**Background**

Factories with plug-in busway feed machines through fused switch boxes that hang on the duct. Many ducts outlast their boxes, and owners need spares. We want a fusible busway switch plug: a box that pushes onto an outlet, with a three-pole switch, three fuses and a neutral. We are a switchgear maker with our own sheet-metal shop. Volume is 1,500 a year, so tooling must stay simple; assembly is by hand at benches. It is a mid-priced product: cost matters, but after safety.

**Goals**

- Carry 100 A at 240 V, 60 Hz, three-phase four-wire; withstand 65 kA behind class R fuses.
- Make and break at a speed the operator can't slow.
- Work by hookstick with at most 150 N, and survive 200 N.
- Keep the cover shut while ON, except to an electrician with a tool. With the cover open, the switch can't be closed. The cover shuts only if handle and switch agree.
- Stay on the duct while ON; refuse reversed mounting; connect earth first.
- Take a 7 mm padlock shackle at OFF.
- With the cover open at OFF, keep a 12 mm finger off live busway parts.

**Constraints**

- Duct: 103.2 mm wide, with side rims 15.5 mm deep and 4.6 mm thick. Four bars, 6 mm thick, at 24 mm centres; their openings stand at 0, 40, 0 and 52 mm along the duct. An interlock slot lies 45 mm off the centreline.
- Fuses: class R, 149 mm long, blades 19 x 3.2 mm.
- Cables: 14 to 1/0 AWG, with 89 mm of bending room; 1 1/4 inch conduit.
- UL 98 spacing between opposite poles: 19 mm through air, 31.8 mm over surfaces.
- At most 460 mm long, 250 mm wide and 260 mm high, handle swing included.
- At most 11 kg, for one fitter on a ladder.
- Indoors, IP20.

## Design

**What the duct and the hookstick ask**

Two sets of loads govern. The first is mechanical: a 200 N pull on the handle, and the clamping that holds the box on the duct. The second is electrical: 100 A all day, a fault behind the fuses, and an arc at each opening. The interlocks tie them together, because handle, cover, switch and duct must never disagree.

**Switch and fuses in one line**

Each pole needs a switch, a 149 mm fuse and a cable lug. With switch and fuse side by side there would be six lanes. At 38 mm pitch, five pitches plus the 106 mm that walls and mechanism take come to 296 mm, over the 250 mm limit. So each pole runs straight from head to foot.

The length then adds up: 38.5 mm from the head wall to the line jaw, 53 to the heel jaw, 36 to the first fuse clip, 124 to the second, 28 to the lug's end and 91.5 of cable room. That is 371 mm inside a 374 mm box.

The box is 1.5 mm steel, 182 mm wide. Two rails under it stand 104 mm apart, which leaves 0.4 mm a side on the duct. Four 4 mm clamps reach through the rails and grip the rims.

**Taking speed away from the hand**

The simple choice is to drive the blades directly from the handle. A blade tip travels about 37 mm, so a one-second pull would take half a second to open the 19 mm gap. That gives an arc up to 30 cycles to burn.

An over-centre spring does the throwing instead. The handle swings a bail, whose crank pin compresses the spring on a flat guide. The rotor stays still until the bail is 13 degrees past dead centre. The bail then strikes the operator and turns the rotor through 32 degrees.

The spring is 49.5 mm long when free and has a rate of 19 N/mm. At dead centre it is 30.5 mm long and pushes with 19 x 19 = 361 N. At the strike it gives 337 N on a 10.9 mm arm, or 3.7 N m. Jaw drag is 3 poles x 2 sides x 26 N x 0.15 x (57 + 20) mm = 1.8 N m. That is twice what is needed, with greased jaws.

**A handle that leaves with the cover**

A handle on the side of the box would need another linkage to hold the cover. On the cover, the handle can do that job itself. A fork under the cover turns with it and pushes the bail's drive pin, but lifts off when the cover opens.

The fork's mouth must let the pin snap ahead of the hand and still push it home. With the opening prong 7 mm shorter, a broken spring or dry jaws would leave the contacts only about 4 mm apart. So the prong ends 0.5 mm from the pin at OFF and can carry the bail to 43.8 of its 45 degrees. Less 13 degrees of free run and 0.6 of play, that turns the rotor 30.2 degrees and leaves the contacts about 17 mm apart. At dead centre the pin has 0.9 mm more room than its snap needs on opening, and 1.0 mm on closing. At the ON stop the closing prong has taken the bail 6.7 degrees past dead centre, where the spring turns it with 355 N x 5.8 mm = 2.1 N m.

The fork's tail frees a sprung pawl at OFF; once the lever is about 3 degrees from that stop, the pawl hooks under a keeper in the box. A slotted screw lets an electrician turn the pawl away. With the cover open, a sprung lock holds the bail at OFF. If handle and switch disagree, a skirt on the fork lands on the drive pin and the cover can't shut.

The lever's rings sit 87 mm from its pivot. A 200 N pull gives 17.4 N m. If one sleeve takes the whole stop load at 16 mm radius, it presses on the 2.5 mm pivot plate with 1.1 kN, or 48 MPa over its 9 mm diameter. The thinner cover has wider slots, so it never acts as the stop.

**Holding the plug on a live duct**

The crank pin also swings a hook. At ON its claw reaches 27 mm below the box's back through the duct's interlock slot; at OFF it is back inside. The fingers follow the staggered openings; turned round, the plug is at best 6 mm out at all four. Tinned bronze springs on the rails press on the rims for earth.

**Copper, arc and creepage**

Switch straps and jumpers are 16 x 3.2 mm copper: 2.0 A/mm², and 3.0 at a 5.5 mm hole. The slit jaws are tighter still, at 100 A over 29.6 mm², or 3.4 A/mm². Jaws and fingers are beryllium copper, which stays springy while it conducts.

The blade's heel never leaves its jaw, so each pole breaks once, inside a moulded chamber with three steel splitters. Vents send the gas to the head end, away from the fuses. A fibre barrier shuts the chamber but for a slit for each blade.

The fuses are 27 mm across at 38 mm pitch, only 11 mm apart. A wider pitch would widen the whole box, so fins on the moulded bases stand between them. Kerbs and ribs lengthen the surface paths. Steel limiters carry the bolts' clamping through the decks, and the finger straps are clamped on the collars of brass inserts, so no joint relies on plastic.

**Processes for 1,500 a year**

The box is turret punched, which also forms the knockouts and the half-shears that locate the earth lug. Most other flat and folded steel parts are laser cut and bent, with no dies to pay for; one bend radius per thickness keeps brake setting short. Leaves, jaws and clips are blanked and formed on a multi-slide, since they are small and there are many of each.

The thick insulators are compression moulded in glass-filled polyester (BMC); the two flat ones are die-cut fibre. Fins, kerbs and hubs come out in one piece, at the price of draft and a few side cores. Pins and shoulder rivets are turned or sawn from bar. The enclosure is powder coated with earth points masked; mechanism parts are zinc plated and current-carrying copper is silvered.

Fuses, hinge, screws, solid rivets, inserts, limiters, washers and spacers are bought.

**Order of assembly**

1. Weld and coat the case, then fit clamps, earth springs and catch.
2. Fit the finger block with its fingers.
3. Build the switch on the bench round the line base: jaws, rotor, frames, bail, spring, then the arc hood from above.
4. Lower the switch in, screw it from below and bolt the jumpers to the fingers.
5. Add the line shield, bail lock, load base and fuses.
6. Build the cover with lever, fork and pawl; hang it, bond it and try every interlock.

**Check against the brief**

*Size:* met. Length is 414 mm of 460 at the lever's furthest reach, width 220 mm of 250 over the rails and height 229 mm of 260. *Mass:* met by estimate at 9.5 kg of 11; the first unit will be weighed.

*Duct, fuses, cables and conduit:* met on dimensions, with 91.5 mm of bending room at the phase lugs against the 89 asked, but missed at the earth lug. That ends 61.5 mm from the side wall it faces, so it must be moved or turned, unless the buyer accepts a thinner earth cable. *Removal at ON:* not shown; the claw must meet the duct's slot and hook under its edge, and the buyer has still to give the slot's place and length along the duct. *Reversed mounting:* to be tested on a duct; it is refused if the openings leave the fingers' shrouds less than 6 mm of play each way. *Earth first:* to be tested on a duct; the springs touch the rim when the fingers are about 7 mm in.

*Hand-independent speed:* met in principle; about 3.5 m/s at parting is an estimate to be tested. *Pull:* to be tested, estimated at 130 N. *200 N on the lever:* met at the stops, by sums; against a stuck switch, to be tested. If one sleeve takes the whole stop load, its hollow spigot sees 1.1 kN over 13.7 mm², or 80 MPa of shear; twist in the lever stays near 70 MPa. Mild steel yields in shear at about 135 MPa.

*Cover interlocks:* not met with a broken spring or dry jaws if the lever stops just short of OFF, as told below; otherwise met by geometry, to be tried on every unit. *Padlock:* met, with 8.5 mm holes. *Finger safety and IP20:* to be tested; the cover overlaps the box without a gasket.

*Spacings:* to be tested by measurement. Lugs are 20 mm apart with a fin between them, and the way over a fuse fin is about 25 mm. *100 A continuous and 65 kA:* to be tested; heat loss is estimated at 45 W. *Cost:* not costed.

Some weak spots remain, and the first two I can't accept as they stand. Neither is put right in the model yet: it still has the pawl's early release, the 4 mm clamps and the unstiffened back. The snap depends on grease: I expect it to complete up to a friction of 0.3. Beyond that, or with a broken spring, the hand must push the lever right home, yet the pawl frees the cover about 3 degrees before the stop. The contacts are then about 10 mm apart, but the bail lock can't catch the drive pin, so the switch could be closed with the cover open. Before release the pawl's play and the lock's reach must be worked out together, so that the cover comes free only when the lock can catch. The fork must be tried with the spring in place and with it taken out. The clamps reach yield at their skin at 5 N m, so that torque is a ceiling for them. The back may yield sooner: its two 1.5 mm sheets take the same bending, with under a third of a clamp's section modulus over the same width. A fitter's spanner can pass 5 N m, so before release the clamps must be made thicker and the back stiffened under their nuts. A 6 mm clamp's heel would be 12 + 6 = 18 mm high, too low to fold on a common brake tool, and beside one clamp a live line jumper passes 17.7 mm above the back, which limits a plate there. The clamp's shape and the plate's thickness have to be worked out together, for the torque that a spanner can give. The line jaws stay live at OFF, and the arc hood comes off only with the switch out of the box.

design.py (build123d, millimetres) builds the pieces and their assembly, and ends with product, the parts list, where each made piece names the folder of its shop programs. Its other words: bodies: what moves as one, the first standing still; joins: how the copies of a body hold; joints: a tree, each at 0 in the pose drawn; after: joints that move first; holds_by: the pair that keeps a setting, or hand, or load; stops: copies that meet at the end of a range; followers: pushed along until they touch; springs: their two ends; order: each copy with the way it comes from, and how far; show: about six seconds of the product at work; stands: false if it is held, hung or bolted down; mounted: what a wall, door or bench holds; pushed: stays until it is moved on; bends: pressed aside as the other moves; part_of: the larger machine; seat: steadied by a rider; yearly: how many are made in a year; spec: the ratings, loads, sizes and flows of such a product; aside: pushed off its place meanwhile; tools: tool points with their payload; harnesses: wires and cables with their ends, holds and runs, cut to length. Part 1 of 2:

FILE: design.py
"""Fusible busway switch plug: 100 A, 240 V, three poles and a neutral. Drawn OFF, cover shut."""
from itertools import pairwise
from math import asin, atan2, copysign, cos, degrees, hypot, radians, sin, tan

from build123d import *


# Stock; sheet is bent on a radius of one thickness, spring strip on two
SHEET, FRAME_T, PLATE, HEAVY, COPPER, STRIP, EARTH_T, CLIP_T = 1.5, 2.5, 3, 4, 3.2, 1.2, 1, 0.8
DRAFT, PLAY = 1, 0.2
M4_CLEAR, M5_CLEAR, M6_CLEAR, PILOT, PILOT_L, CLINCH_M5, CLINCH_M6 = 4.5, 5.5, 6.6, 3.6, 12.5, 6.4, 8.7
LEAF_HOLE, BLADE_HOLE, EARTH_HOLE = 3.1, 4.1, 6.1  # for solid rivets
PIVOT_D, TAIL_D, TAIL_AF, PIN_D, GROOVE_D, GROOVE_W = 10, 8, 6, 8, 7, 1
WELD_HOLE = PIN_D + PLAY  # for pins that are welded in, held in a jig
SPACER, WASHER_T, SLOT_W = 5, 1.2, 8.7
DISC_H = 0.7  # the DIN 2093 disc spring under the lever, 1.15 high when free: 250 N

# Enclosure
COVER_L, COVER_W, LIP, TOP = 381, 188, 15, 191
BOX_L, BOX_W, BACK = 374, 182, 41
FLOOR, CEILING, INSIDE = BACK + SHEET, TOP - SHEET, BOX_W / 2 - SHEET
KNOCKOUT_D, KNOCKOUT_H, KNOCKOUT_X, KNOCKOUT_Z = 44, 0.8, BOX_L / 2 - 43, TOP - 119  # 1 1/4 inch conduit; no inner rings
KNUCKLE_D, HINGE_L, HINGE_DROP, HINGE_RISE, HINGE_SCREWS = 5, 168, 24, 14, (-70, 0, 70)
HINGE = Vector(BOX_L / 2 + KNUCKLE_D / 2, 0, TOP - LIP - 3)

# Busway face: the rails straddle a duct 103.2 wide over its two rims, which are 15.5 deep and 4.6 thick
RAIL_GAP, RAIL_L, RAIL_EDGE = 104, 348, 110
FLANGE_Y, HANGER_X, EARTH_X, EARTH_W = 101, -151.5, 79.5, 18
CLAMP_X, CLAMP_Y, CLAMP_W, CLAMP_BODY_W, CLAMP_DROP = 156, 66, 24, 42, 12  # the jaws can close 2 past the rim
CLAW_R, CLAW_W, HOOK_JOG = 46, 8, 3.5
FRAME_SCREWS, LEG_SCREWS, BLOCK_X, STUD_X = (-122, -60), (95, 109), 24, 150
PEG_D, PEG_H = 6, 0.9  # half-shears that keep the earth lug from turning
COVER_BOND, WALL_BOND = Vector(135, -55, CEILING), Vector(BOX_L / 2 - SHEET, 55, 165)
BAR_PITCH, FINGER_W, FINGER_GAP, FOOT, NEUTRAL_FOOT = 24, 20, 4.6, 14, 32  # for bars 6 thick
FINGERS = [(x, (i - 1.5) * BAR_PITCH, foot)  # phases A, B, C; the offset neutral prevents reversed mounting
           for i, (x, foot) in enumerate([(0, -FOOT), (40, -FOOT), (0, FOOT), (52, NEUTRAL_FOOT)])]
BLOCK_TOP, SHROUD_L, SHROUD_W, INSERT_D, INSERT_L, COLLAR_T = 57, 27, 21, 6.4, 9, 1
LEAF_DROP, LEAF_RIVETS = 14, (-5, 5)
SHIELD_X, SHIELD_Y, SHIELD_Z, SHIELD_POSTS = (-35, 76), (-72, 48), 71, [(24, 26), (40, -52)]

# Lever and cover fittings
LEVER_X, LEVER_L, LEVER_W, LEVER_H, THROW = -111.5, 220, 49, 38, 26
LEVER_FLAT, LEVER_SLOPE, RING_X, RING_D, DRIVE_R = 25, 50, 87, 31, 16
SLEEVE_D, SPIGOT_D, SPIGOT_L, SPIGOT_PLAY = 9, 6, 2.5, 0.08
FORK_Z, PRONG_DROP, UNDERCUT = CEILING - SPACER - PLATE, 23, 5
PRONGS = [(10, 65, 31.2, -25), (60, 80, 2, 38)]  # opening and closing: bearing, distance, working edge, end of its skirt
PAWL_NOSE, KEEPER_X, KEEPER_L = 28, LEVER_X + 27.5, 24
PAWL_SWING = 20  # puts the nose 8.5 under the keeper
RUB_STUD, LOCK_X, LOCK_D, LOCK_PITCH, RELEASE_Y = (-86, 73.5), -65, 8.5, (19, 32), -72
CATCH = Vector(-BOX_L / 2 + SHEET, -11, TOP - 50)  # under its hook, so that a pull on the cover keeps it shut
CATCH_SWING, LATCH_W, SPUR_ARM, SPUR_W, HEEL_L, LATCH_SPRING_L = 10, 14, 14, 4, 34, 18
PIVOT_RIVET = (20, 2, 1, PLATE + DISC_H + SHEET + SPACER, PLATE)  # head, its height and edge radius, shoulder, grip
CATCH_RIVET = (14, 2, 1, PLATE + SPACER + PLAY, SHEET)
RUB_RIVET = (13, 2.5, 2, 0, SHEET)
RELEASE_RIVET, RELEASE_SLOT = (16, 4, 3.5, SHEET + SPACER + 2 * PLAY, PLATE), 2

# Current path
POLE_PITCH, MID_Y, DECK, DECK_T, RIB_H, STRAP_W, LIMITER_D = 38, -12, 88, 5, 14, 16, 10
CLIP_L, NUT_W, NUT_T, REJECT_Z, REJECT_GRIP = 20, 10, 5, 22, 6
CLIP_GAP, JAW_SET, FUSE_SET = 2.4, 1.2, 3  # the legs are bent so many degrees further than drawn: 26 and 45 N on a blade
RISER_X, RISER_H = -CLIP_L / 2 - 1.5 * COPPER, DECK - BLOCK_TOP - COPPER
LANES = (-POLE_PITCH, 0, POLE_PITCH)
POLES = [MID_Y + y for y in LANES]
FUSE_L, FUSE_D, FUSE_BLADE, FUSE_NOTCH, FUSE_CLIPS, FUSE_RISE = 149, 27, (25, 19), (7.1, 12.6), 124, 21  # UL 248 class R, 250 V, 100 A
LINE_X, HEEL_X, FUSE_X = -147, -94, -58
LOAD_X = FUSE_X + FUSE_CLIPS  # the lugs end 91.5 from the foot wall: UL 98 bending room for 1/0 AWG
LINE_RIBS, LOAD_RIB, LOAD_SCREWS, BEAM_Y, HORN_Y = (-124, -41), 93, (7, 21), 50, 56
FIN_REACH, FIN_T, FIN_H, OVERHANG = 44, 4, 42, 7  # UL 98 between poles: 3/4 inch through air, 1 1/4 over surfaces
HOOD_X, HOOD_L, HOOD_W, HOOD_H, HOOD_WALL = -166.5, 35, 122, 69, 4
SPLITTER_L, SPLITTER_W, SPLITTERS = HOOD_L - 0.5, 32, (36, 42, 48)
BARRIER_SCREWS = [(s * POLE_PITCH / 2, HOOD_H - 9) for s in (-1, 1)]
LUG_W, LUG_TANG, LUG_H, LUG_SCREW_X, LUG_BORE, LUG_BORE_Z = 18, 4, 26, 21, 10.5, 10  # UL 486 lug for 14 to 1/0 AWG
LOAD_DECK = DECK + COPPER - LUG_TANG

# Switch mechanism; pivots, pins and prongs run in lithium grease, blades and jaws in contact grease (friction 0.15)
AXIS = Vector(HEEL_X, 0, 132)
HEX_AF, HUB_R, HEEL_R, BLADE_RIVETS, CARRIER_T, ROD_THREAD = 12, 11.5, 25, [(-28, -5), (-17.5, -5)], 6, 11
BLADE_EDGE, BLADE_LAND, BLADE_BEVEL = [(-60, -26.5), (-48, -22.5)], 1.6, 20
FAR = 50  # inner face of the far frame
HEX_L = 3 * POLE_PITCH + HEAVY
NEAR = FAR - HEX_L - SPACER - 2 * PLAY
FRAME_Y, FOOT_HOLE = {-1: NEAR - FRAME_T, 1: FAR}, 13.5  # by side
DRIVE_Y, IDLE_Y, GUIDE_Y = FAR + FRAME_T + 0.5, NEAR - FRAME_T - 0.5, 71
ROD_L, PIN_L = DRIVE_Y + HEAVY - IDLE_Y, INSIDE - 2.5 - DRIVE_Y
SWING, OPENING = 45, 32  # the bail's swing each way from dead centre, and the rotor's whole turn
ROD_R, PIN_R, CRANK_R, STOP_R, STOP_ANGLE, ANCHOR_DROP = 28, 41, 30, 20, 74, 75
BAIL_LOCK, BAIL_LOCK_SWING = Vector(AXIS.X + 50, INSIDE, AXIS.Z + 8), 15  # in line with the drive pin's way out of OFF
CRANK = AXIS - Vector(sin(radians(SWING)), 0, cos(radians(SWING))) * CRANK_R
ANCHOR = AXIS - Vector(0, 0, ANCHOR_DROP)
REACH, LEAN = (CRANK - ANCHOR).length, degrees(atan2(ANCHOR.X - CRANK.X, CRANK.Z - ANCHOR.Z))
STROKE, GUIDE_SHOULDER, SEAT_T = REACH - ANCHOR_DROP + CRANK_R, 8, 2.5
MAIN_SPRING = (2.8, 20, REACH - GUIDE_SHOULDER - SEAT_T - PIN_D / 2)  # wire, outside, fitted length
LATCH_SPRING, PAWL_SPRING = (0.8, 7, LATCH_SPRING_L), (0.5, 7, LATCH_SPRING_L)
SHAFT_GROOVES = (IDLE_Y - PLATE - PLAY - GROOVE_W, DRIVE_Y + HEAVY + PLAY)
CRANK_GROOVES = (GUIDE_Y + 12.5,)
ANCHOR_GROOVES = (FAR - FRAME_T - 2 * PLAY - GROOVE_W, GUIDE_Y - FRAME_T / 2 - PLAY - GROOVE_W, GUIDE_Y + FRAME_T / 2 + PLAY)
UP, DOWN = (Align.CENTER, Align.CENTER, Align.MIN), (Align.CENTER, Align.CENTER, Align.MAX)
CUT = Mode.SUBTRACT


def polar(r, angle):
    """A point at an angle clockwise from the sketch's up."""
    return r * sin(radians(angle)), r * cos(radians(angle))


def outline(*corners):
    """A polygon of (x, y) and rounded (x, y, radius) corners."""
    with BuildSketch() as s:
        Polygon(*[c[:2] for c in corners], align=None)
        for x, y, r in (c for c in corners if len(c) == 3):
            fillet(s.vertices().sort_by_distance((x, y, 0))[0], r)
    return s.sketch


def bent(t, *points, r=0):
    """The section of bent sheet about its middle line."""
    r = r or (2 * t if t <= STRIP else t)
    ways = [(Vector(b) - Vector(a)).normalized() for a, b in zip(points, points[1:])]
    sides = {1: [], -1: []}
    for point, a, b in zip(points, ways[:1] + ways, ways + ways[-1:]):
        mitre, turn = Vector(0, 0, 1).cross(a + b) * (t / 2 / (1 + a.dot(b))), a.cross(b).Z
        for side, corners in sides.items():
            x, y, _ = Vector(point) + mitre * side
            corners.append((x, y, r if turn * side > 0 else r + t) if abs(turn) > 1e-6 else (x, y))
    return outline(*sides[-1], *sides[1][::-1])


def fan(r, start, end, rim):
    """A sector with a rounded rim all round it."""
    with BuildSketch() as s:
        with BuildLine():
            Polyline(polar(r, start), (0, 0), polar(r, end))
            RadiusArc(polar(r, start), polar(r, end), r)
        make_face()
        offset(amount=rim)
    return s.sketch


def track(r, start, end, pin):
    """A curved slot whose ends stop a pin at two angles."""
    short = degrees(0.5 / r)
    with BuildSketch() as s:
        SlotArc(Edge.make_three_point_arc(*[polar(r, a) for a in (start + short, (start + end) / 2, end - short)]), pin + 1)
    return s.sketch


# ---------------------------------------------------------------- enclosure

def rail_screws(side):
    return [(x, FRAME_Y[side] + FOOT_HOLE) for x in (*FRAME_SCREWS, *LEG_SCREWS, BLOCK_X)]


def make_box():
    y, h = INSIDE + SHEET / 2, CEILING - BACK
    (first, _, _), (last, outer, _) = FINGERS[0], FINGERS[-1]
    with BuildPart() as p:
        with BuildSketch(Plane.YZ):
            add(bent(SHEET, (-y, h), (-y, SHEET / 2), (y, SHEET / 2), (y, h)))
        extrude(amount=BOX_L / 2, both=True)
        with BuildSketch():  # finger window, hook slot and fixing holes
            with Locations(((first + last) / 2, 0)):
                Rectangle(last - first + SHROUD_L + 1, 2 * outer + SHROUD_W + 1)
            with Locations((AXIS.X + CLAW_R - 2.5, FAR - HOOK_JOG - 1.5)):
                Rectangle(CLAW_W + 5, 5)
            with Locations(*rail_screws(-1), *rail_screws(1)):
                Circle(M5_CLEAR / 2)
            with GridLocations(2 * CLAMP_X, 2 * CLAMP_Y, 2, 2):
                Circle(CLINCH_M6 / 2)
            with Locations((STUD_X, 0)):
                Circle(2.5)
        extrude(amount=SHEET, mode=CUT)
        for side in (-1, 1):
            wall = Plane((KNOCKOUT_X, side * BOX_W / 2, KNOCKOUT_Z - BACK), z_dir=(0, -side, 0))
            with Locations(wall):
                Cylinder(KNOCKOUT_D / 2, SHEET + KNOCKOUT_H, align=UP)
                Cylinder(KNOCKOUT_D / 2, KNOCKOUT_H, align=UP, mode=CUT)
        with Locations((STUD_X, LUG_SCREW_X + 4)), GridLocations(LUG_W + PEG_D + 0.6, 0, 2, 1):
            Cylinder(PEG_D / 2, SHEET + PEG_H, align=UP)
            Cylinder(PEG_D / 2, PEG_H, align=UP, mode=CUT)
        with Locations(Plane(BAIL_LOCK - (0, 0, BACK), z_dir=(0, 1, 0))):
            Cylinder(TAIL_D / 2, SHEET, align=UP, mode=CUT)
    return p.part


def end_wall(holes, d):
    m, y, h, flange = SHEET / 2, INSIDE - SHEET / 2, CEILING - FLOOR, 15
    with BuildPart() as p:
        with BuildSketch(Plane.XY.offset(2 * SHEET)):
            add(bent(SHEET, (flange, -y), (m, -y), (m, y), (flange, y)))
        extrude(amount=h - 2 * SHEET)
        with BuildSketch(Plane.XZ):
            add(bent(SHEET, (flange, m), (m, m), (m, h)))
        extrude(amount=INSIDE - 2 * SHEET, both=True)
        with BuildSketch(Plane.YZ):
            with Locations(*[(y, z - FLOOR) for y, z in holes]):
                Circle(d / 2)
        extrude(amount=SHEET, mode=CUT)
    return p.part


def make_head_wall():
    return end_wall([(CATCH.Y, CATCH.Z)], TAIL_D)


def make_foot_wall():
    return end_wall([(y, HINGE.Z - HINGE_DROP) for y in HINGE_SCREWS], CLINCH_M5)


def rail(side):
    skirt = side * (RAIL_GAP + SHEET) / 2
    with BuildPart() as p:
        with BuildSketch(Plane.YZ):
            add(bent(SHEET, (side * RAIL_EDGE, -SHEET / 2), (skirt, -SHEET / 2), (skirt, -BACK)))
        extrude(amount=RAIL_L / 2, both=True)
        with BuildSketch():
            with Locations((HANGER_X, side * FLANGE_Y)):
                SlotOverall(15, 11)
            with Locations((EARTH_X, side * FLANGE_Y)):
                Circle(EARTH_HOLE / 2)
            with Locations(*rail_screws(side)):
                Circle(M5_CLEAR / 2)
            with Locations((-CLAMP_X, side * CLAMP_Y), (CLAMP_X, side * CLAMP_Y)):
                Circle(M6_CLEAR / 2)
        extrude(amount=-SHEET, mode=CUT)
        with BuildSketch(Plane.XZ):  # windows for the clamps and the earth spring
            with Locations((-CLAMP_X, -CLAMP_DROP), (CLAMP_X, -CLAMP_DROP)):
                Rectangle(CLAMP_W + 1, 9, align=(Align.CENTER, Align.MAX))
            with Locations((EARTH_X, -21.5)):
                Rectangle(EARTH_W + 2, 30)
        extrude(amount=RAIL_EDGE, both=True, mode=CUT)
    return p.part


def make_near_rail():
    return rail(-1)


def make_far_rail():
    return rail(1)


def make_busway_clamp():  # slides in under the duct's rim; its bolt, at 5 N m, draws it onto the rim; off the duct it parks on a spacer
    z, toe, body = -CLAMP_DROP - HEAVY / 2, CLAMP_W / 2, CLAMP_BODY_W / 2
    half = [(toe, -19), (toe, -11, 2), (body, -5, 3), (body, 20 + HEAVY)]
    with BuildPart() as p:
        with BuildSketch(Plane.YZ):
            add(bent(HEAVY, (20, 0), (20, z), (-19, z)))
        extrude(amount=body, both=True)
        with BuildSketch():
            add(outline(*half, *[(-x, *rest) for x, *rest in half[::-1]]))
            SlotCenterPoint((0, -2.5), (0, 0), M6_CLEAR, mode=CUT)
        extrude(amount=2 * z, mode=Mode.INTERSECT)
    return p.part


def make_earth_spring():  # a 20 degree lead-in meets the duct before the fingers reach the bars; the shoe then presses on the rim
    m, shoe = -EARTH_T / 2, RAIL_GAP / 2 - 1 - FLANGE_Y
    toe = Vector(shoe, -24)
    with BuildPart() as p:
        with BuildSketch(Plane.YZ):
            add(bent(EARTH_T, (RAIL_EDGE - FLANGE_Y, m), (shoe + 10, m), (shoe, -8.5), toe, toe + Vector(polar(10, 160))))
        extrude(amount=EARTH_W / 2, both=True)
        Hole(EARTH_HOLE / 2)
    return p.part


def cover_holes(room=0):
    """The two pivots, and the slots whose ends stop the lever."""
    with BuildSketch() as s:
        with Locations((0, 0), (0, RELEASE_Y)):
            Circle((PIVOT_D + room) / 2)
        add([track(DRIVE_R, a - THROW, a + THROW, SLEEVE_D + room) for a in (0, 180)])
    return s.sketch


def make_cover():
    x, y, m = (COVER_L - SHEET) / 2, (COVER_W - SHEET) / 2, -SHEET / 2
    with BuildPart() as p:
        with BuildSketch(Plane.YZ):
            add(bent(SHEET, (-y, -LIP), (-y, m), (y, m), (y, -LIP)))
        extrude(amount=COVER_L / 2 - 2 * SHEET, both=True)
        with BuildSketch(Plane.XZ):
            add(bent(SHEET, (-x, -LIP), (-x, m), (x, m), (x, -LIP)))
        extrude(amount=COVER_W / 2 - 2 * SHEET, both=True)
        with BuildSketch(Plane.XY.offset(-LIP)):  # the lips close the corners
            with GridLocations(0, 2 * y, 1, 2):
                Rectangle(COVER_L, SHEET)
            with GridLocations(2 * x, 0, 2, 1):
                Rectangle(SHEET, COVER_W - 2 * SHEET - 0.6)
        extrude(amount=LIP - 2.5 * SHEET)
        with BuildSketch():
            with Locations((LEVER_X, 0)):
                add(cover_holes(room=0.6))
            with Locations(RUB_STUD):
                Circle(TAIL_D / 2)
            with Locations((CATCH.X + SPACER + PLATE + 1.2, -LATCH_W / 2 - PLAY)):
                Rectangle(7.7, 22.8, align=(Align.MAX, Align.MIN))
        extrude(amount=-SHEET, mode=CUT)
    return p.part


def make_pivot_plate():  # stiffens the cover, and bears and stops the lever
    with BuildPart() as p:
        with BuildSketch():
            add(outline((-34, RELEASE_Y - 14, 4), (11, RELEASE_Y - 14, 4), (11, RELEASE_Y + 2, 2), (34, RELEASE_Y + 2, 4),
                        (34, 64, 10), (-34, 64, 10)))
            add(cover_holes(), mode=CUT)
        extrude(amount=-FRAME_T)
    return p.part


def make_padlock_lug():  # its ear lies behind the lever's slope, with a hole in line at OFF and one at ON
    m, knee = SHEET / 2, Vector(0, 13)
    with BuildPart() as p:
        with BuildSketch(Plane.XZ):
            add(bent(SHEET, (18, m), (0, m), knee, knee + Vector(polar(21, 90 - LEVER_SLOPE))))
        extrude(amount=15, both=True)
        with Locations(Pos(Z=knee.Y) * Rot(Y=-LEVER_SLOPE) * Pos(X=11)), GridLocations(0, 16, 1, 2):
            Cylinder(LOCK_D / 2, 2 * SHEET, mode=CUT)
    return p.part


def make_keeper():
    with BuildPart() as p:
        with BuildSketch(Plane.YZ):
            add(bent(FRAME_T, (FRAME_T / 2, -18), (FRAME_T / 2, FRAME_T / 2), (14.5, FRAME_T / 2)))
        extrude(amount=KEEPER_L / 2, both=True)
    return p.part


def make_spring_seat():  # its spur holds a latch spring, and its edge stops that latch's heel
    z = SPACER + PLATE / 2
    with BuildPart() as p:
        with BuildSketch(Plane.XZ):
            add(bent(SHEET, (-38, SHEET / 2), (-21, SHEET / 2), (-12, z), (0, z)))
        extrude(amount=LATCH_W / 2, both=True)
        with Locations((0, 0, z)):
            Box(8, SPUR_W, SHEET)
    return p.part


def make_catch():
    w, h, y = LATCH_W / 2, TOP - CATCH.Z + PLAY, -CATCH.Y
    with BuildPart() as p:
        with BuildSketch(Plane.YZ):
            add(outline((-w, 0), (HEEL_L, 0, 2), (HEEL_L, SPUR_ARM - w), (w, SPUR_ARM - w), (w, 22, 3), (y + w, 33, 6), (y + w, h - 0.5),
                        (y + 2.4, h + 25, 3), (y - 5, h + 25, 2), (y - 14.5, h + 13, 2), (y - 12, h, 1), (y - w, h), (y - w, 39, 3), (-w, 28, 6)))
            Circle(9.5)
            with Locations((w, SPUR_ARM)):
                Rectangle(8, SPUR_W)
            Circle(PIVOT_D / 2, mode=CUT)
            with Locations((y - 3, h + 14)):  # for a padlock
                Circle(LOCK_D / 2, mode=CUT)
        extrude(amount=PLATE)
    return p.part


def make_bail_lock():  # the shut cover presses its tail down; with the cover open its tooth holds the drive pin at OFF
    w, tip = LATCH_W / 2, Vector(52, CEILING - BAIL_LOCK.Z - 5)
    with BuildPart() as p:
        with BuildSketch():
            Circle(9.5)
            add(outline((-w, 0), (w, 0), (w, 34), (0, 34), (-10, 19)))
            SlotCenterPoint((tip + (2, 30)) / 2, tip, 10)
            with Locations(Rot(Z=SWING - BAIL_LOCK_SWING)):  # the tooth; its sloped back lets the pin return from ON
                add(outline((0, 0), (13, 20), (13, 48, 2), (6, 48, 2), (-3, 37.5, 1), (-3, 35, 0.5), (5, 35, 1), (5, 24, 1), (0, 19)))
            with Locations(Rot(Z=-BAIL_LOCK_SWING)):
                Rectangle(HEEL_L, SPUR_ARM - w, align=(Align.MIN, Align.MIN))
            with Locations((w, SPUR_ARM)):
                Rectangle(8, SPUR_W)
            Circle(PIVOT_D / 2, mode=CUT)
        extrude(amount=PLATE)
    return p.part


# ---------------------------------------------------------------- on the cover

def make_lever():
    m, rise = PLATE / 2, LEVER_H - DISC_H - PLATE
    knee, tip, w = LEVER_FLAT + rise / tan(radians(LEVER_SLOPE)), LEVER_L / 2, LEVER_W / 2
    corner = tip - 11.5
    with BuildPart() as p:
        with BuildSketch(Plane.XZ):
            add(bent(PLATE, (-tip - 1, m + rise), (-knee, m + rise), (-LEVER_FLAT, m),
                     (LEVER_FLAT, m), (knee, m + rise), (tip + 1, m + rise)))
        extrude(amount=w, both=True)
        with BuildSketch():
            with BuildLine():
                for s in (-1, 1):
                    Line((-corner, s * w), (corner, s * w))
                    ThreePointArc((s * corner, -w), (s * tip, 0), (s * corner, w))
            make_face()
            Circle(PIVOT_D / 2, mode=CUT)
            with GridLocations(2 * RING_X, 0, 2, 1):
                Circle(RING_D / 2, mode=CUT)
            with GridLocations(0, 2 * DRIVE_R, 1, 2):
                Circle(SPIGOT_D / 2, mode=CUT)
        extrude(amount=LEVER_H, mode=Mode.INTERSECT)
        for s, holes in ((-1, [(0, 1)]), (1, [(-1, -1), (-1, 1), (1, -1), (1, 1)])):  # padlock holes in the slopes
            with Locations(Pos(s * (LEVER_FLAT + knee) / 2, 0, m + rise / 2) * Rot(Y=-s * LEVER_SLOPE)):
                with Locations(*[(u * LOCK_PITCH[0] / 2, v * LOCK_PITCH[1] / 2) for u, v in holes]):
                    Cylinder(LOCK_D / 2, 2 * PLATE, mode=CUT)
    return p.part


def make_fork():
    """Its wide mouth lets the bail snap ahead of the hand, and the opening prong can force welded contacts apart.
    If lever and switch disagree, a prong's skirt lands on the drive pin and the cover can't shut."""
    roots = []
    with BuildPart() as p:
        for bearing, r, edge, end in PRONGS:
            out, along = Vector(polar(1, bearing)), Vector(polar(1, bearing + 90))
            neck = edge + copysign(UNDERCUT, end)
            with BuildSketch(Plane(along * neck, out, along)):
                add(bent(PLATE, (r - 12, PLATE / 2), (r + PLATE / 2, PLATE / 2), (r + PLATE / 2, -PRONG_DROP)))
            extrude(amount=end - neck)
            with BuildSketch(Plane(out * r, along, -out)):  # the working edge leans with the pin's rise
                add(outline((neck, -PLATE - 1), (neck, -PRONG_DROP), (edge, -PRONG_DROP, 1)))
            extrude(amount=PLATE, dir=out)
            roots += [tuple(out * (r - 8) + along * s)[:2] for s in sorted((neck, end))]
        with BuildSketch():
            Circle(DRIVE_R + 8)
            add(outline((-DRIVE_R - 4, 0), (0, -DRIVE_R), *roots[:1:-1], (*polar(80, 55), 4), (*polar(82, 36), 4), *roots[1::-1]))
            with Locations((LATCH_W / 2, 0)):  # the tail frees the cover at OFF
                RectangleRounded(12, 55, 2, align=(Align.MIN, Align.MAX))
        extrude(amount=PLATE)
        Hole(TAIL_D / 2)
        with Locations(polar(DRIVE_R, THROW), polar(-DRIVE_R, THROW)):
            Hole(SPIGOT_D / 2)
    return p.part


def make_pawl():  # swings under the keeper once the lever is about 3 degrees from OFF; its ramp lets the cover shut at ON
    w, nose_w, ramp = LATCH_W / 2, 15, 18
    x = PAWL_NOSE + 1.5 * PLATE
    with BuildSketch() as eye:
        Circle(TAIL_D / 2)
        Rectangle(2 * TAIL_D, TAIL_AF, mode=Mode.INTERSECT)
    with BuildPart() as p:
        with BuildSketch(Plane.XZ):
            add(bent(PLATE, (w, PLATE / 2), (x, PLATE / 2), (x, -ramp)))
        extrude(amount=-nose_w)
        with BuildSketch(Plane.YZ.offset(x)):
            add(outline((0, -PLATE - 0.5), (0, -ramp), (nose_w - 4, -ramp)))
        extrude(amount=PLATE, both=True, mode=CUT)
        with BuildSketch():
            add(outline((-w, 0), (w, 0), (w, 31, 6), (-w, 31, 6)))
            Circle(9)
            with Locations(Rot(Z=PAWL_SWING)):
                Rectangle(HEEL_L, SPUR_ARM - w, align=(Align.MAX, Align.MIN))
            with Locations((-w, SPUR_ARM)):
                Rectangle(8, SPUR_W)
            add(eye.sketch, mode=CUT)
        extrude(amount=PLATE)
    return p.part


def rivet(head_d, head_h, crown, shoulder, grip, blank, upset=2, flats=False):
    """A shoulder rivet below its head, as set, or as a blank with a straight tail of the same volume."""
    with BuildPart() as p:
        Cylinder(head_d / 2, head_h, align=UP)
        fillet(p.edges().sort_by(Axis.Z)[-1], crown)
        if shoulder:
            Cylinder((PIVOT_D - PLAY) / 2, shoulder, align=DOWN)
        with BuildSketch() as tail:
            Circle((TAIL_D - 0.1) / 2)
            if flats:
                Rectangle(2 * TAIL_D, TAIL_AF - 0.1, mode=Mode.INTERSECT)
        with Locations((0, 0, -shoulder - grip)):
            formed = Cylinder(6, upset, align=DOWN, mode=Mode.PRIVATE)
        extrude(amount=-shoulder - grip - (round(formed.volume / tail.sketch.area, 1) if blank else 0))
        if not blank:
            add(formed)
    return p.part


def make_pivot_rivet(blank=False):
    return rivet(*PIVOT_RIVET, blank)


def make_catch_rivet(blank=False):
    return rivet(*CATCH_RIVET, blank)


def make_rub_stud(blank=False):  # its tail keeps the fork from riding up
    return rivet(*RUB_RIVET, blank, upset=SPACER - 0.5)


def make_release_screw(blank=False):
    with BuildPart() as p:
        add(rivet(*RELEASE_RIVET, blank, flats=True))
        with Locations((0, 0, RELEASE_RIVET[1])):
            Box(20, RELEASE_SLOT, RELEASE_SLOT, align=DOWN, mode=CUT)
    return p.part


def tube(bore, d, length):
    with BuildPart() as p:
        Cylinder(d / 2, length, align=UP)
        if bore:
            Hole(bore / 2)
    return p.part


def make_sleeve():  # its spigots carry the torque from lever to fork; the screw only clamps
    length = DISC_H + SHEET + SPACER
    with BuildPart() as p:
        Cylinder(SLEEVE_D / 2, length, align=UP)
        with Locations((0, 0, -SPIGOT_L)):
            Cylinder((SPIGOT_D - SPIGOT_PLAY) / 2, length + 2 * SPIGOT_L, align=UP)
        Hole(4.2 / 2)
    return p.part


# ---------------------------------------------------------------- mechanism

def upright(height):
    """The section of a frame or leg, from its outer corner on the floor."""
    return bent(FRAME_T, (FRAME_T / 2, height), (FRAME_T / 2, FRAME_T / 2), (FOOT_HOLE + 8, FRAME_T / 2))


def make_side_frame():
    left, right = LINE_RIBS[0] - 8 - AXIS.X, LINE_RIBS[1] + 8 - AXIS.X
    deck, axis, guard = DECK - FLOOR, AXIS.Z - FLOOR, HOOD_X + 1 - AXIS.X  # the guard keeps fingers from the jumpers
    with BuildPart() as p:
        with BuildSketch(Plane.YZ.offset(guard)):
            add(upright(axis + 20))
        extrude(amount=right - guard)
        with BuildSketch(Plane.XZ):
            add(outline((left, 0), (right - 7, 0), (right - 7, 14, 3), (right, 24, 5), (right, deck, 4), (38, deck, 4), (34, axis + 14, 8),
                        (-14, axis + 14, 8), (left, axis - 14, 8), (left, deck - 1, 3), (guard, deck - 1, 3), (guard, 10, 3), (left, 10, 3)))
            with Locations((0, axis)):
                Circle(PIVOT_D / 2, mode=CUT)
                add(track(CRANK_R, 180 - SWING, 180 + SWING, PIN_D), mode=CUT)
                with Locations(polar(STOP_R, STOP_ANGLE), (0, -ANCHOR_DROP)):
                    Circle(WELD_HOLE / 2, mode=CUT)
            with Locations(*[(x - AXIS.X, deck - RIB_H / 2) for x in LINE_RIBS]):
                Circle(M4_CLEAR / 2, mode=CUT)
        extrude(amount=-30, mode=Mode.INTERSECT)
        with Locations(*[(x - AXIS.X, FOOT_HOLE) for x in FRAME_SCREWS]):
            Hole(CLINCH_M5 / 2)
    return p.part


def make_leg():
    with BuildPart() as p:
        with BuildSketch(Plane.YZ.offset(-8)):
            add(upright(LOAD_DECK - FLOOR))
        extrude(amount=LEG_SCREWS[1] - LOAD_RIB + 16)
        with Locations(*[(x - LOAD_RIB, FOOT_HOLE) for x in LEG_SCREWS]):
            Hole(CLINCH_M5 / 2)
        with Locations(*[Plane.XZ * Pos(0, LOAD_DECK - FLOOR - z) for z in LOAD_SCREWS]):
            Hole(M4_CLEAR / 2)
    return p.part


def make_drive_arm():
    with BuildPart() as p:
        with BuildSketch(Plane.XZ):
            SlotCenterPoint((0, PIN_R / 2), (0, PIN_R), 13)
            SlotCenterPoint((0, (ROD_R - CRANK_R) / 2), (0, ROD_R), 16)
            Circle(13)
            Circle(PIVOT_D / 2, mode=CUT)
            with Locations((0, PIN_R), (0, ROD_R), (0, -CRANK_R)):
                Circle(WELD_HOLE / 2, mode=CUT)
        extrude(amount=-HEAVY)
    return p.part


def make_idle_arm():
    with BuildPart() as p:
        with BuildSketch(Plane.XZ):
            SlotCenterPoint((0, ROD_R / 2), (0, ROD_R), 14)
            Circle(13)
            Circle(PIVOT_D / 2, mode=CUT)
            with Locations((0, ROD_R)):
                Circle(M5_CLEAR / 2, mode=CUT)
        extrude(amount=-PLATE)
    return p.part


def make_bail_rod():
    with BuildPart() as p:
        Cylinder(PIN_D / 2, ROD_L, align=UP)
        Cylinder(4.2 / 2, ROD_THREAD + 3, align=UP, mode=CUT)
        Cylinder(2.5, ROD_THREAD, align=UP, mode=CUT)  # M5
    return p.part


def grooved(d, start, grooves):
    """A pin along z with DIN 6799 grooves, which ends 2 past the last."""
    with BuildPart() as p:
        with Locations((0, 0, start)):
            Cylinder(d / 2, grooves[-1] + GROOVE_W + 2 - start, align=UP)
        with Locations(*[(0, 0, z) for z in grooves]):
            add(tube(GROOVE_D, 2 * d, GROOVE_W), mode=CUT)
    return p.part


def make_crank_pin():
    return grooved(PIN_D, -FRAME_T - 1, [y - FAR for y in CRANK_GROOVES])


def make_anchor_pin():
    return grooved(PIN_D, ANCHOR_GROOVES[0] - FAR - 1.5, [y - FAR for y in ANCHOR_GROOVES])


def make_drive_pin():
    return tube(0, PIN_D, PIN_L)


def make_stop_pin():
    return tube(0, PIN_D, FRAME_T + HEAVY + 0.5)


def make_rotor_shaft():
    with BuildPart() as p:
        add(grooved(PIVOT_D - PLAY, SHAFT_GROOVES[0] - FAR - 2, [y - FAR for y in SHAFT_GROOVES]))
        with BuildSketch():
            RegularPolygon(HEX_AF / 2, 6, major_radius=False)
        extrude(amount=-HEX_L)
    return p.part


def make_operator():  # the bail runs free in its slot until it is 13 degrees past dead centre
    with BuildPart() as p:
        with BuildSketch(Plane.XZ):
            add(fan(ROD_R, -SWING, SWING - OPENING, 8))
            add(fan(STOP_R, -SWING / 2, STOP_ANGLE, 8.5))
            Circle(12)
            add(track(ROD_R, -SWING, SWING - OPENING, PIN_D + 0.6), mode=CUT)
            add(track(STOP_R, STOP_ANGLE - OPENING, STOP_ANGLE, PIN_D), mode=CUT)
            RegularPolygon((HEX_AF + 0.1) / 2, 6, major_radius=False, mode=CUT)
        extrude(amount=HEAVY)
    return p.part


def make_spring_guide():
    w, end = 6.3, -REACH - 7
    with BuildPart() as p:
        with BuildSketch(Plane.XZ):
            add(outline((-w, end, 2), (w, end, 2), (w, -GUIDE_SHOULDER), (10, -GUIDE_SHOULDER), (10, 9, 8),
                        (-10, 9, 8), (-10, -GUIDE_SHOULDER), (-w, -GUIDE_SHOULDER)))
            Circle((PIN_D + PLAY) / 2, mode=CUT)
            with Locations((0, STROKE / 2 - REACH)):
                SlotCenterToCenter(STROKE + 1, SLOT_W, rotation=90, mode=CUT)
        extrude(amount=FRAME_T / 2, both=True)
    return p.part


def make_busway_hook():
    """Inside the box at OFF. At ON its claw curls 27 deep through the interlock slot in the duct's face, inboard of the rim."""
    with BuildPart() as p:
        with BuildSketch(Plane.XZ):
            add(outline((-8, 0), (8, 0), (9, REACH + 3, 2), (-9, REACH + 3, 2)))
            Circle(9)
            add(outline((0, 2), (CLAW_R, 2), (CLAW_R - 1, 11), (0, 11)))
            SlotArc(Edge.make_three_point_arc(*[polar(CLAW_R, a) for a in (80, 100, 126)]), CLAW_W)
            Circle((PIN_D + PLAY) / 2, mode=CUT)
            with Locations((0, REACH)):  # a fork on the crank pin
                SlotCenterToCenter(2 * STROKE + 1, SLOT_W, rotation=90, mode=CUT)
        extrude(amount=FRAME_T + HOOK_JOG)
        with BuildSketch(), Locations((0, -FRAME_T / 2)):
            add(bent(FRAME_T, (-10, 0), (17, 0), (30, -HOOK_JOG), (CLAW_R + CLAW_W, -HOOK_JOG)))
        extrude(amount=2 * REACH, both=True, mode=Mode.INTERSECT)
    return p.part


def coil(wire, d, length):
    return tube(d - 2 * wire, d, length)


def make_main_spring():
    return coil(*MAIN_SPRING)


def make_latch_spring():
    return coil(*LATCH_SPRING)


def make_pawl_spring():  # light, so that the pawl can't push the lever away from OFF
    return coil(*PAWL_SPRING)


# ---------------------------------------------------------------- insulators

def make_finger_block():
    h, (left, right), (near, far) = BLOCK_TOP - COLLAR_T - FLOOR, SHIELD_X, SHIELD_Y
    fingers, feet = [f[:2] for f in FINGERS], [(x, y + foot) for x, y, foot in FINGERS]
    screws, cradle = [rail_screws(side)[-1] for side in (-1, 1)], Vector(feet[3]) + (LUG_SCREW_X + 1, 0)
    corner = Vector(fingers[3]) - Vector(SHROUD_L, SHROUD_W) / 2
    with BuildPart() as p:
        with BuildSketch():
            add(outline((left + 3, near, 3), (83, near, 5), (83, 85, 3), (left + 3, 85, 5)))
        extrude(amount=4, taper=DRAFT)
        for depth in (h, -h):  # shrouds
            with BuildSketch(), Locations(*fingers):
                RectangleRounded(SHROUD_L, SHROUD_W, 3)
            extrude(amount=depth, taper=DRAFT)
        with BuildSketch(), Locations(*feet, *screws):
            Circle(6.5)
        extrude(amount=h, taper=DRAFT)
        with BuildSketch(), Locations(cradle):  # the neutral lug lies in a cradle, which takes its screw's torque
            RectangleRounded(12, LUG_W + 13, 2)
        extrude(amount=h + 12, taper=DRAFT)
        with BuildSketch(Plane.XY.offset(h + COLLAR_T + COPPER)), Locations(cradle):
            Rectangle(14, LUG_W + 0.4)
        extrude(amount=12, taper=-DRAFT, mode=CUT)
        fence = [(left + 6, near + 3), (right - 3, near + 3), (right - 3, corner.Y), corner, (corner.X, far - 3), (left + 6, far - 3)]
        for a, b in pairwise(map(Vector, fence)):  # a wall round the live terminals, up to the shield
            with BuildSketch(), Locations((a + b) / 2):
                RectangleRounded(abs(b.X - a.X) + 4, abs(b.Y - a.Y) + 4, 1.5)
            extrude(amount=SHIELD_Z - FLOOR, taper=DRAFT)
        with BuildSketch(), Locations((0, MID_Y - 15), (0, MID_Y + 15)):  # barriers beside the middle jumper
            RectangleRounded(46, 4, 1.5)
        with BuildSketch(), Locations(*SHIELD_POSTS):
            Circle(5.5)
        extrude(amount=SHIELD_Z - FLOOR, taper=DRAFT)
        for depth in (h, -h):  # pockets
            with BuildSketch(), Locations(*fingers):
                RectangleRounded(FINGER_W + 1, 14, 1)
            extrude(amount=depth, taper=-DRAFT, mode=CUT)
        with BuildSketch(Plane.XY.offset(h + COLLAR_T)), Locations(*feet):
            Circle((INSERT_D - 0.06) / 2)
        extrude(amount=-INSERT_L - 2, taper=DRAFT / 2, mode=CUT)
        with Locations(*screws, *[Pos(x, y, SHIELD_Z - FLOOR) * Rot(X=180) for x, y in SHIELD_POSTS]):
            Cone(PILOT / 2 + 0.06, PILOT / 2 - 0.06, PILOT_L, align=UP, mode=CUT)
    return p.part


def make_line_shield():  # covers the terminals that stay live under the fuses
    with BuildPart() as p:
        with BuildSketch(), Locations((sum(SHIELD_X) / 2, sum(SHIELD_Y) / 2)):
            RectangleRounded(SHIELD_X[1] - SHIELD_X[0], SHIELD_Y[1] - SHIELD_Y[0], 4)
        extrude(amount=SHEET)
        with Locations(*SHIELD_POSTS):
            Hole(M4_CLEAR / 2)
    return p.part


def base(start, end, lane, bolts, ribs, rib_h, screws, fin, horn=0):
    """A deck with a lane for each pole, on two beams, and cross ribs that reach the frames."""
    middle, length = (start + end) / 2, end - start
    kerb_h, keel, between = 9, -DECK_T - 4, (-POLE_PITCH / 2, POLE_PITCH / 2)
    with BuildPart() as p:
        with BuildSketch(), Locations((middle, 0)):
            Rectangle(length, 2 * BEAM_Y)
        extrude(amount=-DECK_T, taper=DRAFT)
        with BuildSketch(), Locations(*[(middle, y + s * (lane / 2 + 1.8)) for y in LANES for s in (-1, 1)]):
            RectangleRounded(length - 2, 3, 1)
        extrude(amount=kerb_h, taper=DRAFT)
        with BuildSketch(), Locations(*[(middle, y) for y in between]):  # lengthen the creepage
            Rectangle(length - 2, 3)
        extrude(amount=keel, taper=DRAFT)
        for height in (FIN_H, keel):  # fins between the fuses' live end caps
            with BuildSketch(), Locations(*[(sum(fin) / 2, y) for y in between]):
                RectangleRounded(fin[1] - fin[0], FIN_T, 1.5)
            extrude(amount=height, taper=DRAFT)
        if horn:
            for height in (kerb_h, keel):  # ribs follow the jumpers round the end of the deck, clear of their bends
                with BuildSketch(), Locations(*[(start - OVERHANG, y + aside) for y in between for aside in (-8, 8)]):
                    RectangleRounded(OVERHANG + CLIP_L, 3, 1, align=(Align.MIN, Align.CENTER))
                extrude(amount=height, taper=DRAFT)
        with BuildSketch(), Locations((middle, -BEAM_Y), (middle, BEAM_Y)):
            Rectangle(length, 9)
        if horn:  # these carry the hood, and hold its screws away from the jumpers
            with BuildSketch(), Locations((start - horn, -HORN_Y), (start - horn, HORN_Y)):
                Rectangle(HOOD_L + 4, 9, align=(Align.MIN, Align.CENTER))
        extrude(amount=-RIB_H, taper=DRAFT)
        with BuildSketch(), Locations(*[(x, (NEAR + FAR) / 2 - MID_Y) for x in ribs]):
            Rectangle(9, FAR - NEAR)
        extrude(amount=-rib_h, taper=DRAFT / 2)
        with Locations(*[Pos(x, y - MID_Y, -z) * Rot(X=90) for x in ribs for y in (NEAR, FAR) for z in screws]):
            Cylinder(PILOT / 2, 2 * PILOT_L, mode=CUT)
        if horn:
            with Locations(*[Pos(start - horn, y, -RIB_H / 2) * Rot(Y=90) for y in (-HORN_Y, HORN_Y)]):
                Cylinder(PILOT / 2, 2 * PILOT_L, mode=CUT)
            with BuildSketch(), Locations((HOOD_X + HOOD_L + SHEET / 2, 0)):  # the arc barrier stands in this gap
                Rectangle(SHEET + 0.5, HOOD_W)
            extrude(amount=RIB_H, taper=-DRAFT, mode=CUT)
        with BuildSketch(), Locations(*[(x, y) for x in bolts for y in LANES]):
            Circle((LIMITER_D + 0.1) / 2)
        extrude(amount=-DECK_T, taper=-DRAFT, mode=CUT)
    return p.part


def make_line_base():
    start = LINE_X - CLIP_L / 2
    return base(start, LINE_RIBS[1] + 5, STRAP_W, (LINE_X, HEEL_X, FUSE_X), LINE_RIBS, RIB_H, [RIB_H / 2],
                (FUSE_X, FUSE_X + FIN_REACH), start - HOOD_X)


def make_load_base():
    end = LOAD_RIB + 6
    return base(LOAD_X - 12, end, LUG_W, [LOAD_X], [LOAD_RIB], 2 * RIB_H, LOAD_SCREWS, (LOAD_X - FIN_REACH, end + OVERHANG))


def make_arc_hood():  # three arc chambers round the line jaws; gas leaves between the splitters, through the end wall
    chamber, skirt, foot = 33, 36, (Align.CENTER, Align.MIN)
    with BuildPart() as p:
        with BuildSketch(Plane.YZ.offset(-HOOD_WALL)), Locations((0, -skirt)):
            RectangleRounded(HOOD_W, HOOD_H + skirt, 4, align=foot)
        extrude(amount=HOOD_WALL + HOOD_L, taper=DRAFT)
        with BuildSketch(Plane.YZ):  # room for the base
            Rectangle(2 * HOOD_W, 2 * skirt, align=(Align.CENTER, Align.MAX))
        extrude(amount=HOOD_L, taper=-DRAFT, mode=CUT)
        with BuildSketch(Plane.YZ), Locations(*[(y, -HOOD_WALL) for y in LANES]):
            RectangleRounded(chamber, HOOD_H, 2, align=foot)
        extrude(amount=HOOD_L, taper=-DRAFT, mode=CUT)
        with BuildSketch(Plane.YZ), Locations(*[(y, z + 1) for y, z in BARRIER_SCREWS]):
            RectangleRounded(11, 13, 3)
        extrude(amount=HOOD_L, taper=DRAFT)
        with BuildSketch(Plane.YZ), Locations(*[(y + s * (chamber / 2 - 1), SPLITTERS[1]) for y in LANES for s in (-1, 1)]):
            Rectangle(5, 20)
        extrude(amount=SPLITTER_L - 10, taper=DRAFT)
        with BuildSketch(Plane.YZ), Locations(*[(y, z) for y in LANES for z in SPLITTERS]):
            Rectangle(SPLITTER_W - 0.1, SHEET + PLAY)
        extrude(amount=SPLITTER_L, taper=-DRAFT / 2, mode=CUT)
        with BuildSketch(Plane.YZ), Locations(*[(y, (a + b) / 2) for y in LANES for a, b in pairwise(SPLITTERS)]):  # vents
            Rectangle(20, 2.5)
        extrude(amount=-HOOD_WALL, taper=DRAFT, mode=CUT)
        with BuildSketch(Plane.YZ.offset(HOOD_L)), Locations(*BARRIER_SCREWS):
            Circle(PILOT / 2 + 0.05)
        extrude(amount=-PILOT_L, taper=DRAFT / 2, mode=CUT)
        with Locations(*[Plane.YZ * Pos(y, -RIB_H / 2) for y in (-HORN_Y, HORN_Y)]):
            Hole(M4_CLEAR / 2)
    return p.part


def make_arc_barrier():  # shuts the chambers against fingers and gas but for a slit for each blade, and keeps the splitters in
    w, slit, h = HOOD_W / 2 - 1, 2.75, HOOD_H - HOOD_WALL
    slits = [(y + u, v, 1.5) for y in LANES for u, v in ((-slit, 0), (-slit, h), (slit, h), (slit, 0))]
    with BuildPart() as p:
        with BuildSketch(Plane.YZ):
            add(outline((-w, 0, 2), *slits, (w, 0, 2), (w, h + 10, 6), (-w, h + 10, 6)))
            with Locations(*BARRIER_SCREWS):
                Circle(M4_CLEAR / 2, mode=CUT)
        extrude(amount=SHEET)
    return p.part


def make_blade_carrier():
    inboard = FAR - HEAVY - POLES[-1] - COPPER / 2
    with BuildPart() as p:
        with BuildSketch(Plane.XZ):
            add(outline((0, 9), (-34, 1, 5), (-34, -12, 5), (0, -9)))
        extrude(amount=-CARRIER_T, taper=DRAFT)
        for length in (-inboard, POLE_PITCH - inboard):
            with BuildSketch(Plane.XZ):
                Circle(HUB_R)
            extrude(amount=length, taper=DRAFT)
            with BuildSketch(Plane.XZ):
                RegularPolygon((HEX_AF + 0.05) / 2, 6, major_radius=False)
            extrude(amount=length, taper=-DRAFT / 2, mode=CUT)
        with BuildSketch(Plane.XZ), Locations(*BLADE_RIVETS):
            Circle(BLADE_HOLE / 2)
        extrude(amount=-CARRIER_T, taper=-DRAFT / 2, mode=CUT)
    return p.part


# ---------------------------------------------------------------- conductors

def make_finger_leaf():
    root, grip = (COPPER + STRIP) / 2, (FINGER_GAP + STRIP) / 2
    with BuildPart() as p:
        with BuildSketch(Plane.YZ):
            add(bent(STRIP, (root, 6), (root, -7), (5, -13), (grip, -27), (grip, -33), (5.8, -38)))
        extrude(amount=FINGER_W / 2, both=True)
        with Locations(*[Plane.XZ * Pos(x, 0) for x in LEAF_RIVETS]):
            Hole(LEAF_HOLE / 2)
    return p.part


def finger_strap(foot):
    with BuildPart() as p:
        with BuildSketch(Plane.YZ):
            add(bent(COPPER, (0, -LEAF_DROP - 6), (0, COPPER / 2), (foot + 8, COPPER / 2)))
        extrude(amount=FINGER_W / 2, both=True)
        with Locations(*[Plane.XZ * Pos(x, -LEAF_DROP) for x in LEAF_RIVETS]):
            Hole(LEAF_HOLE / 2)
        with Locations((0, foot)):
            Hole(M5_CLEAR / 2)
    return p.part


def make_phase_strap():
    return finger_strap(FOOT)


def make_neutral_strap():
    return finger_strap(NEUTRAL_FOOT)


def jumper(finger, lane):
    """Flat bar from a line jaw, round the end of the base and back under it; one swerves on edge to its finger."""
    x, y, w = finger[0] - LINE_X, finger[1] + finger[2] - lane, STRAP_W / 2
    run = [(x + y, 0), Vector(x, y) + polar(w, 135)] if y else [(x + w, 0)]
    with BuildPart() as p:
        with BuildSketch(Plane.XZ):
            add(bent(COPPER, (CLIP_L / 2, 0), (RISER_X, 0), (RISER_X, -RISER_H), (0, -RISER_H)))
        extrude(amount=w, both=True)
        with BuildSketch(Plane.XY.offset(-RISER_H)):
            add(bent(STRAP_W, (0, 0), *run, r=2 * STRAP_W))
            with Locations((x, y)):
                Circle(M5_CLEAR / 2, mode=CUT)
        extrude(amount=COPPER / 2, both=True)
        Hole(M5_CLEAR / 2)  # the jaw's screw above, its key below
    return p.part


def make_outer_jumper():
    return jumper(FINGERS[0], POLES[0])


def make_middle_jumper():
    return jumper(FINGERS[1], POLES[1])


def make_switch_strap():
    span = FUSE_X - HEEL_X
    with BuildPart() as p:
        with BuildSketch(), Locations((span / 2, 0)):
            RectangleRounded(span + CLIP_L, STRAP_W, 2)
        extrude(amount=COPPER)
        with Locations((0, 0), (span, 0)):
            Hole(M5_CLEAR / 2)
    return p.part


def clip():
    """A spring jaw for blades 3.2 thick."""
    belly, grip = (STRAP_W - CLIP_T) / 2, (CLIP_GAP + CLIP_T) / 2
    leg = [(belly, CLIP_T / 2), (belly, 11), (grip, 19), (grip, 24), (4, 28)]
    with BuildPart() as p:
        with BuildSketch(Plane.YZ):
            add(bent(CLIP_T, *[(-y, z) for y, z in leg[::-1]], *leg))
        extrude(amount=CLIP_L / 2, both=True)
        Cylinder(M5_CLEAR / 2, CLIP_T, align=UP, mode=CUT)
    return p.part


def make_contact_clip():  # slit into four fingers, which share the fault current
    with BuildPart() as p:
        add(clip())
        with BuildSketch(Plane.XZ), Locations((0, 6)):
            RectangleRounded(1.5, 30, 0.5, align=(Align.CENTER, Align.MIN))
        extrude(amount=STRAP_W, both=True, mode=CUT)
    return p.part


def make_fuse_clip():  # the cross hole takes the class R rejection pin
    with BuildPart() as p:
        add(clip())
        with Locations(Plane.XZ * Pos(0, REJECT_Z)):
            Hole(LEAF_HOLE / 2)
    return p.part


def make_nut_plate():  # the jaw's legs keep it from turning
    with BuildPart() as p:
        with BuildSketch():
            RectangleRounded(STRAP_W, NUT_W, 2)
        extrude(amount=NUT_T)
        Hole(2.5)  # M5
    return p.part


def blade_blank():
    with BuildPart() as p:
        with BuildSketch():
            add(outline((*BLADE_EDGE[0], 2), (*BLADE_EDGE[1], 3), (-32, -12.5, 4), (0, -12.5), (0, 1.5), (-34, 1.5, 6), (-62, -16.5, 3)))
            add(fan(HEEL_R - 2, 132, 245, 2))
            Circle(HUB_R + 0.1, mode=CUT)
            with Locations(*BLADE_RIVETS):
                Circle(BLADE_HOLE / 2, mode=CUT)
        extrude(amount=COPPER / 2, both=True)
    return p.part


def make_contact_blade():  # its heel stays in the jaw under the shaft, so that the only break, 19 wide, is in the chamber
    tip, chin = map(Vector, BLADE_EDGE)
    along, land, slope = (chin - tip).normalized(), Vector(0, BLADE_LAND / 2), Vector(polar(5, 90 - BLADE_BEVEL))
    with BuildPart() as p:
        add(blade_blank())
        with BuildSketch(Plane((tip + chin) / 2, Vector(0, 0, 1).cross(along), along)):  # lead-in
            Polygon(land - slope, land + slope, (-slope.X, COPPER), align=None)
            mirror(about=Plane.XZ)
        extrude(amount=(chin - tip).length * 1.5, both=True, mode=CUT)
    return p.part


def make_arc_splitter():  # straddles the blade over the whole jaw; a barb on each edge grips the hood
    w = SPLITTER_W / 2
    half = [(5, 3.5, 2), (SPLITTER_L, 6, 1), (SPLITTER_L, w - 0.8, 1), (6, w - 0.8, 0.4), (5.2, w + 0.2, 0.4), (0, w - 0.8, 1)]
    with BuildPart() as p:
        with BuildSketch():
            add(outline(*half, *[(x, -y, r) for x, y, r in half[::-1]]))
        extrude(amount=SHEET / 2, both=True)
    return p.part


LUG_SECTION = [(-8, 0), (LUG_SCREW_X + 7, 0), (LUG_SCREW_X + 7, LUG_H), (LUG_SCREW_X - 7, LUG_H), (LUG_SCREW_X - 7, 2 * LUG_TANG),
               (CLIP_L / 2 + PLAY, 2 * LUG_TANG), (CLIP_L / 2 + PLAY, LUG_TANG), (-8, LUG_TANG)]


def make_lug():  # its step keeps the fuse clip square
    with BuildPart() as p:
        with BuildSketch(Plane.XZ):
            add(outline(*LUG_SECTION))
        extrude(amount=LUG_W / 2, both=True)
        Hole(M5_CLEAR / 2)
        with Locations(Plane.YZ * Pos(0, LUG_BORE_Z)):
            Hole(LUG_BORE / 2)
        with Locations((LUG_SCREW_X, 0, LUG_H)):
            Hole(4, LUG_H - LUG_BORE_Z)  # M8
    return p.part


# ---------------------------------------------------------------- bought: no knurls, waves or cross recesses

def make_fuse():
    with BuildPart() as p:
        Cylinder(FUSE_D / 2, FUSE_L - 2 * FUSE_BLADE[0], rotation=(0, 90, 0))
        Box(FUSE_L, COPPER, FUSE_BLADE[1])
        with Locations((-FUSE_CLIPS / 2, 0, -FUSE_BLADE[1] / 2)):  # the class R notch
            Box(FUSE_NOTCH[0], COPPER, FUSE_NOTCH[1], align=UP, mode=CUT)
    return p.part


def hinge_leaf(side, width, knuckles):
    r, pitch = KNUCKLE_D / 2, HINGE_L / 7
    with BuildPart() as p:
        with BuildSketch(Plane.XZ):
            Circle(r)
            with Locations((side * (r - SHEET / 2), side * width / 2)):
                Rectangle(SHEET, width)
        extrude(amount=HINGE_L / 2, both=True)
        with GridLocations(0, 2 * pitch, 1, 7 - knuckles):
            Box(KNUCKLE_D + 1, pitch + PLAY, KNUCKLE_D + 1, mode=CUT)
        Cylinder(1 if side > 0 else 0.95, HINGE_L, rotation=(90, 0, 0), mode=CUT if side > 0 else Mode.ADD)
        with Locations(*[Plane.YZ * Pos(y, -HINGE_DROP) for y in HINGE_SCREWS]):
            Hole(M5_CLEAR / 2)
    return p.part


def screw(d, length, head_d=9.5, head_h=3.7, slot=0):
    with BuildPart() as p:
        Cylinder(head_d / 2, head_h, align=UP)
        fillet(p.edges().sort_by(Axis.Z)[-1], head_h / 2)
        Cylinder(d / 2, length, align=DOWN)
        if slot:
            with Locations((0, 0, head_h)):
                Box(head_d, slot, head_h, mode=CUT)
    return p.part


def socket_screw(d, length, key, head_d=0):
    """A cap screw, or without a head a set screw."""
    with BuildPart() as p:
        Cylinder(d / 2, length, align=DOWN)
        if head_d:
            Cylinder(head_d / 2, d, align=UP)
        with BuildSketch(p.faces().sort_by(Axis.Z)[-1]):
            RegularPolygon(key / 2, 6, major_radius=False)
        extrude(amount=-0.6 * d, mode=CUT)
    return p.part


def make_insert():  # the strap is clamped on its collar
    with BuildPart() as p:
        with BuildSketch():
            Circle(INSERT_D / 2)
        extrude(amount=INSERT_L, taper=DRAFT / 2)
        Cylinder(6, COLLAR_T, align=UP)
        Hole(2.5)
    return p.part


def make_limiter():  # leads a terminal bolt's load through the deck, metal to metal
    with BuildPart() as p:
        Cylinder(LIMITER_D / 2, DECK_T + COLLAR_T, align=DOWN)
        Cylinder(6.5, COLLAR_T, align=DOWN)
        Hole(5.3 / 2)
    return p.part


def make_disc_spring():
    with BuildPart() as p:
        with BuildSketch(Plane.XZ):
            add(outline((5.1, DISC_H - 0.5), (10, 0), (10, 0.5), (5.1, DISC_H)))
        revolve(axis=Axis.Z)
    return p.part

def hexagon(af, h, d, length=0):
    """A hexagon bolt, or without a length a nut."""
    with BuildPart() as p:
        with BuildSketch():
            RegularPolygon(af / 2, 6, major_radius=False)
        extrude(amount=h)
        if length:
            Cylinder(d / 2, length, align=DOWN)
        else:
            Hole(d / 2)
    return p.part
